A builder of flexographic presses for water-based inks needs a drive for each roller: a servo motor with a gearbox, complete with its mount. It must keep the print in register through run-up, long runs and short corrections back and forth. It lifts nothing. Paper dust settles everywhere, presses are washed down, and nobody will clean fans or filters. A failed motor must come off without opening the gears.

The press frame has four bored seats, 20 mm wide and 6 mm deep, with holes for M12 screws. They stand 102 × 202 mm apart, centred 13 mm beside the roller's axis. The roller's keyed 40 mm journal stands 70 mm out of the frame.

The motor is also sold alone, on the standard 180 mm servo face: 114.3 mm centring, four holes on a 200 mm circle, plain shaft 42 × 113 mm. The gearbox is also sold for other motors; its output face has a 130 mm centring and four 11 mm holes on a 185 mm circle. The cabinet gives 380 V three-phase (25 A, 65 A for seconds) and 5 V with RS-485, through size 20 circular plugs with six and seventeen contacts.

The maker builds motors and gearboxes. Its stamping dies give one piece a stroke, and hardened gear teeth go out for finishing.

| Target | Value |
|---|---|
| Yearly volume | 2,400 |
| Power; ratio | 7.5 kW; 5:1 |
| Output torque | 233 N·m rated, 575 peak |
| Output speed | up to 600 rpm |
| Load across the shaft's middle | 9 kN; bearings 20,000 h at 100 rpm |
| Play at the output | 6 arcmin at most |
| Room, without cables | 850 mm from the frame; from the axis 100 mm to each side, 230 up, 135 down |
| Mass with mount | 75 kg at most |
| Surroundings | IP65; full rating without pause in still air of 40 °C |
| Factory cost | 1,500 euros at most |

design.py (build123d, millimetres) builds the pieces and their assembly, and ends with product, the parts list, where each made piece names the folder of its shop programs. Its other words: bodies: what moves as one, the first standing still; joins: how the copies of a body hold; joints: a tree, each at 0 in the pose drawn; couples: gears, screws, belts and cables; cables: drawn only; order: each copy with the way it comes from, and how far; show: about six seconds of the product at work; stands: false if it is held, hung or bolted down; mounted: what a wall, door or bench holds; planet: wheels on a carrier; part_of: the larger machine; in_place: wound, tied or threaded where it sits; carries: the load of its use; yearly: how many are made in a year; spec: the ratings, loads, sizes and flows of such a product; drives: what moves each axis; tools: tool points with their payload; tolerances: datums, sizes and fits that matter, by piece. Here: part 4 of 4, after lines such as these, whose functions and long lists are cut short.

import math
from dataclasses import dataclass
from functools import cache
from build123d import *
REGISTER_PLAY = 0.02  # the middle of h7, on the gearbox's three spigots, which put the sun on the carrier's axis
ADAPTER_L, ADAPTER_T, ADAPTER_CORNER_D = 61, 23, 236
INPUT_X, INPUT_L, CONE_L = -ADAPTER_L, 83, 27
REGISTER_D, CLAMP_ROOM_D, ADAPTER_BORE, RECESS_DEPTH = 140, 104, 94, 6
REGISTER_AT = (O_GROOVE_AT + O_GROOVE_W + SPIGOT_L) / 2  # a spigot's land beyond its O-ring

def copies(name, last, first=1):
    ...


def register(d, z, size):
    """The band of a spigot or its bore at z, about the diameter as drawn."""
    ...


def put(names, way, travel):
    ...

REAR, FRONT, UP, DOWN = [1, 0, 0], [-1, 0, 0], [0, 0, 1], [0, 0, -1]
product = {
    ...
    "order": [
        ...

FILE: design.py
        put(copies("Mounting screw", 4), REAR, 110),
        put("@input end", REAR, 70),
        put(copies("Input housing screw", 8), REAR, 105),
        put("@clamp", REAR, 40),
        put("Clamp circlip-1", REAR, 20),
        put("@adapter", REAR, 15),
        put(copies("Adapter screw", 4), REAR, 85),
        put("@motor", REAR, 120),
        put(copies("Washer M12", 4), REAR, 15),
        put(copies("Spring washer M12", 4), REAR, 15),
        put(copies("Screw M12", 4), REAR, 50),
        put("Access plug-1", UP, 15),
        put("Output key-1", UP, 15),
        put("@coupling", FRONT, 130),
        put("Encoder plug-1", UP, 20),
        put("Power plug-1", UP, 20),
        put("Coupling guard-1", [0, 1, 0], 95),
        put(copies("Guard screw", 2), [0, 1, 0], 20),
        put("Coupling guard-2", [0, -1, 0], 95),
        put(copies("Guard screw", 4, 3), [0, -1, 0], 20),
    ],
    "show": [
        {"move": {"output": 90}, "seconds": 1},
        {"move": {"output": 810}, "seconds": 3, "steady": True},
        {"move": {"output": 630}, "seconds": 1},
        {"move": {"output": 720}, "seconds": 1},
    ],
    "carries": [{"on": ["Carrier-1"], "newtons": 9000}],
    "stands": False,
    "mounted": copies("Stand-off", 4),  # their far spigots stand in the press's side frame, and class 10.9 M12 screws through it go into them
    "part_of": "flexographic printing press",
    "tolerances": {
        "Motor adapter": {"features": [register(CLAMP_ROOM_D - REGISTER_PLAY, -ADAPTER_L - REGISTER_AT, "js7")]},
        "Input housing": {"features": [register(CLAMP_ROOM_D, -REGISTER_AT, "H7"), register(REGISTER_D - REGISTER_PLAY, -INPUT_L - REGISTER_AT, "js7")]},
        "Output housing": {"features": [register(REGISTER_D - REGISTER_PLAY, REGISTER_AT, "js7")]},
    },
    "spec": {
        "grams": 68500,  # motor 32 kg, gearbox 19 kg; 17.5 kg for plate, bars, guard and coupling is an estimate
        "volts": 380, "watts": 7500, "ip": 65,
        "mates": [["Front shield-1", "PCD 200"], ["Output housing-1", "PCD 185"]],
        "loads": [{"joint": "output", "newton_metres": 575}],
    },
}
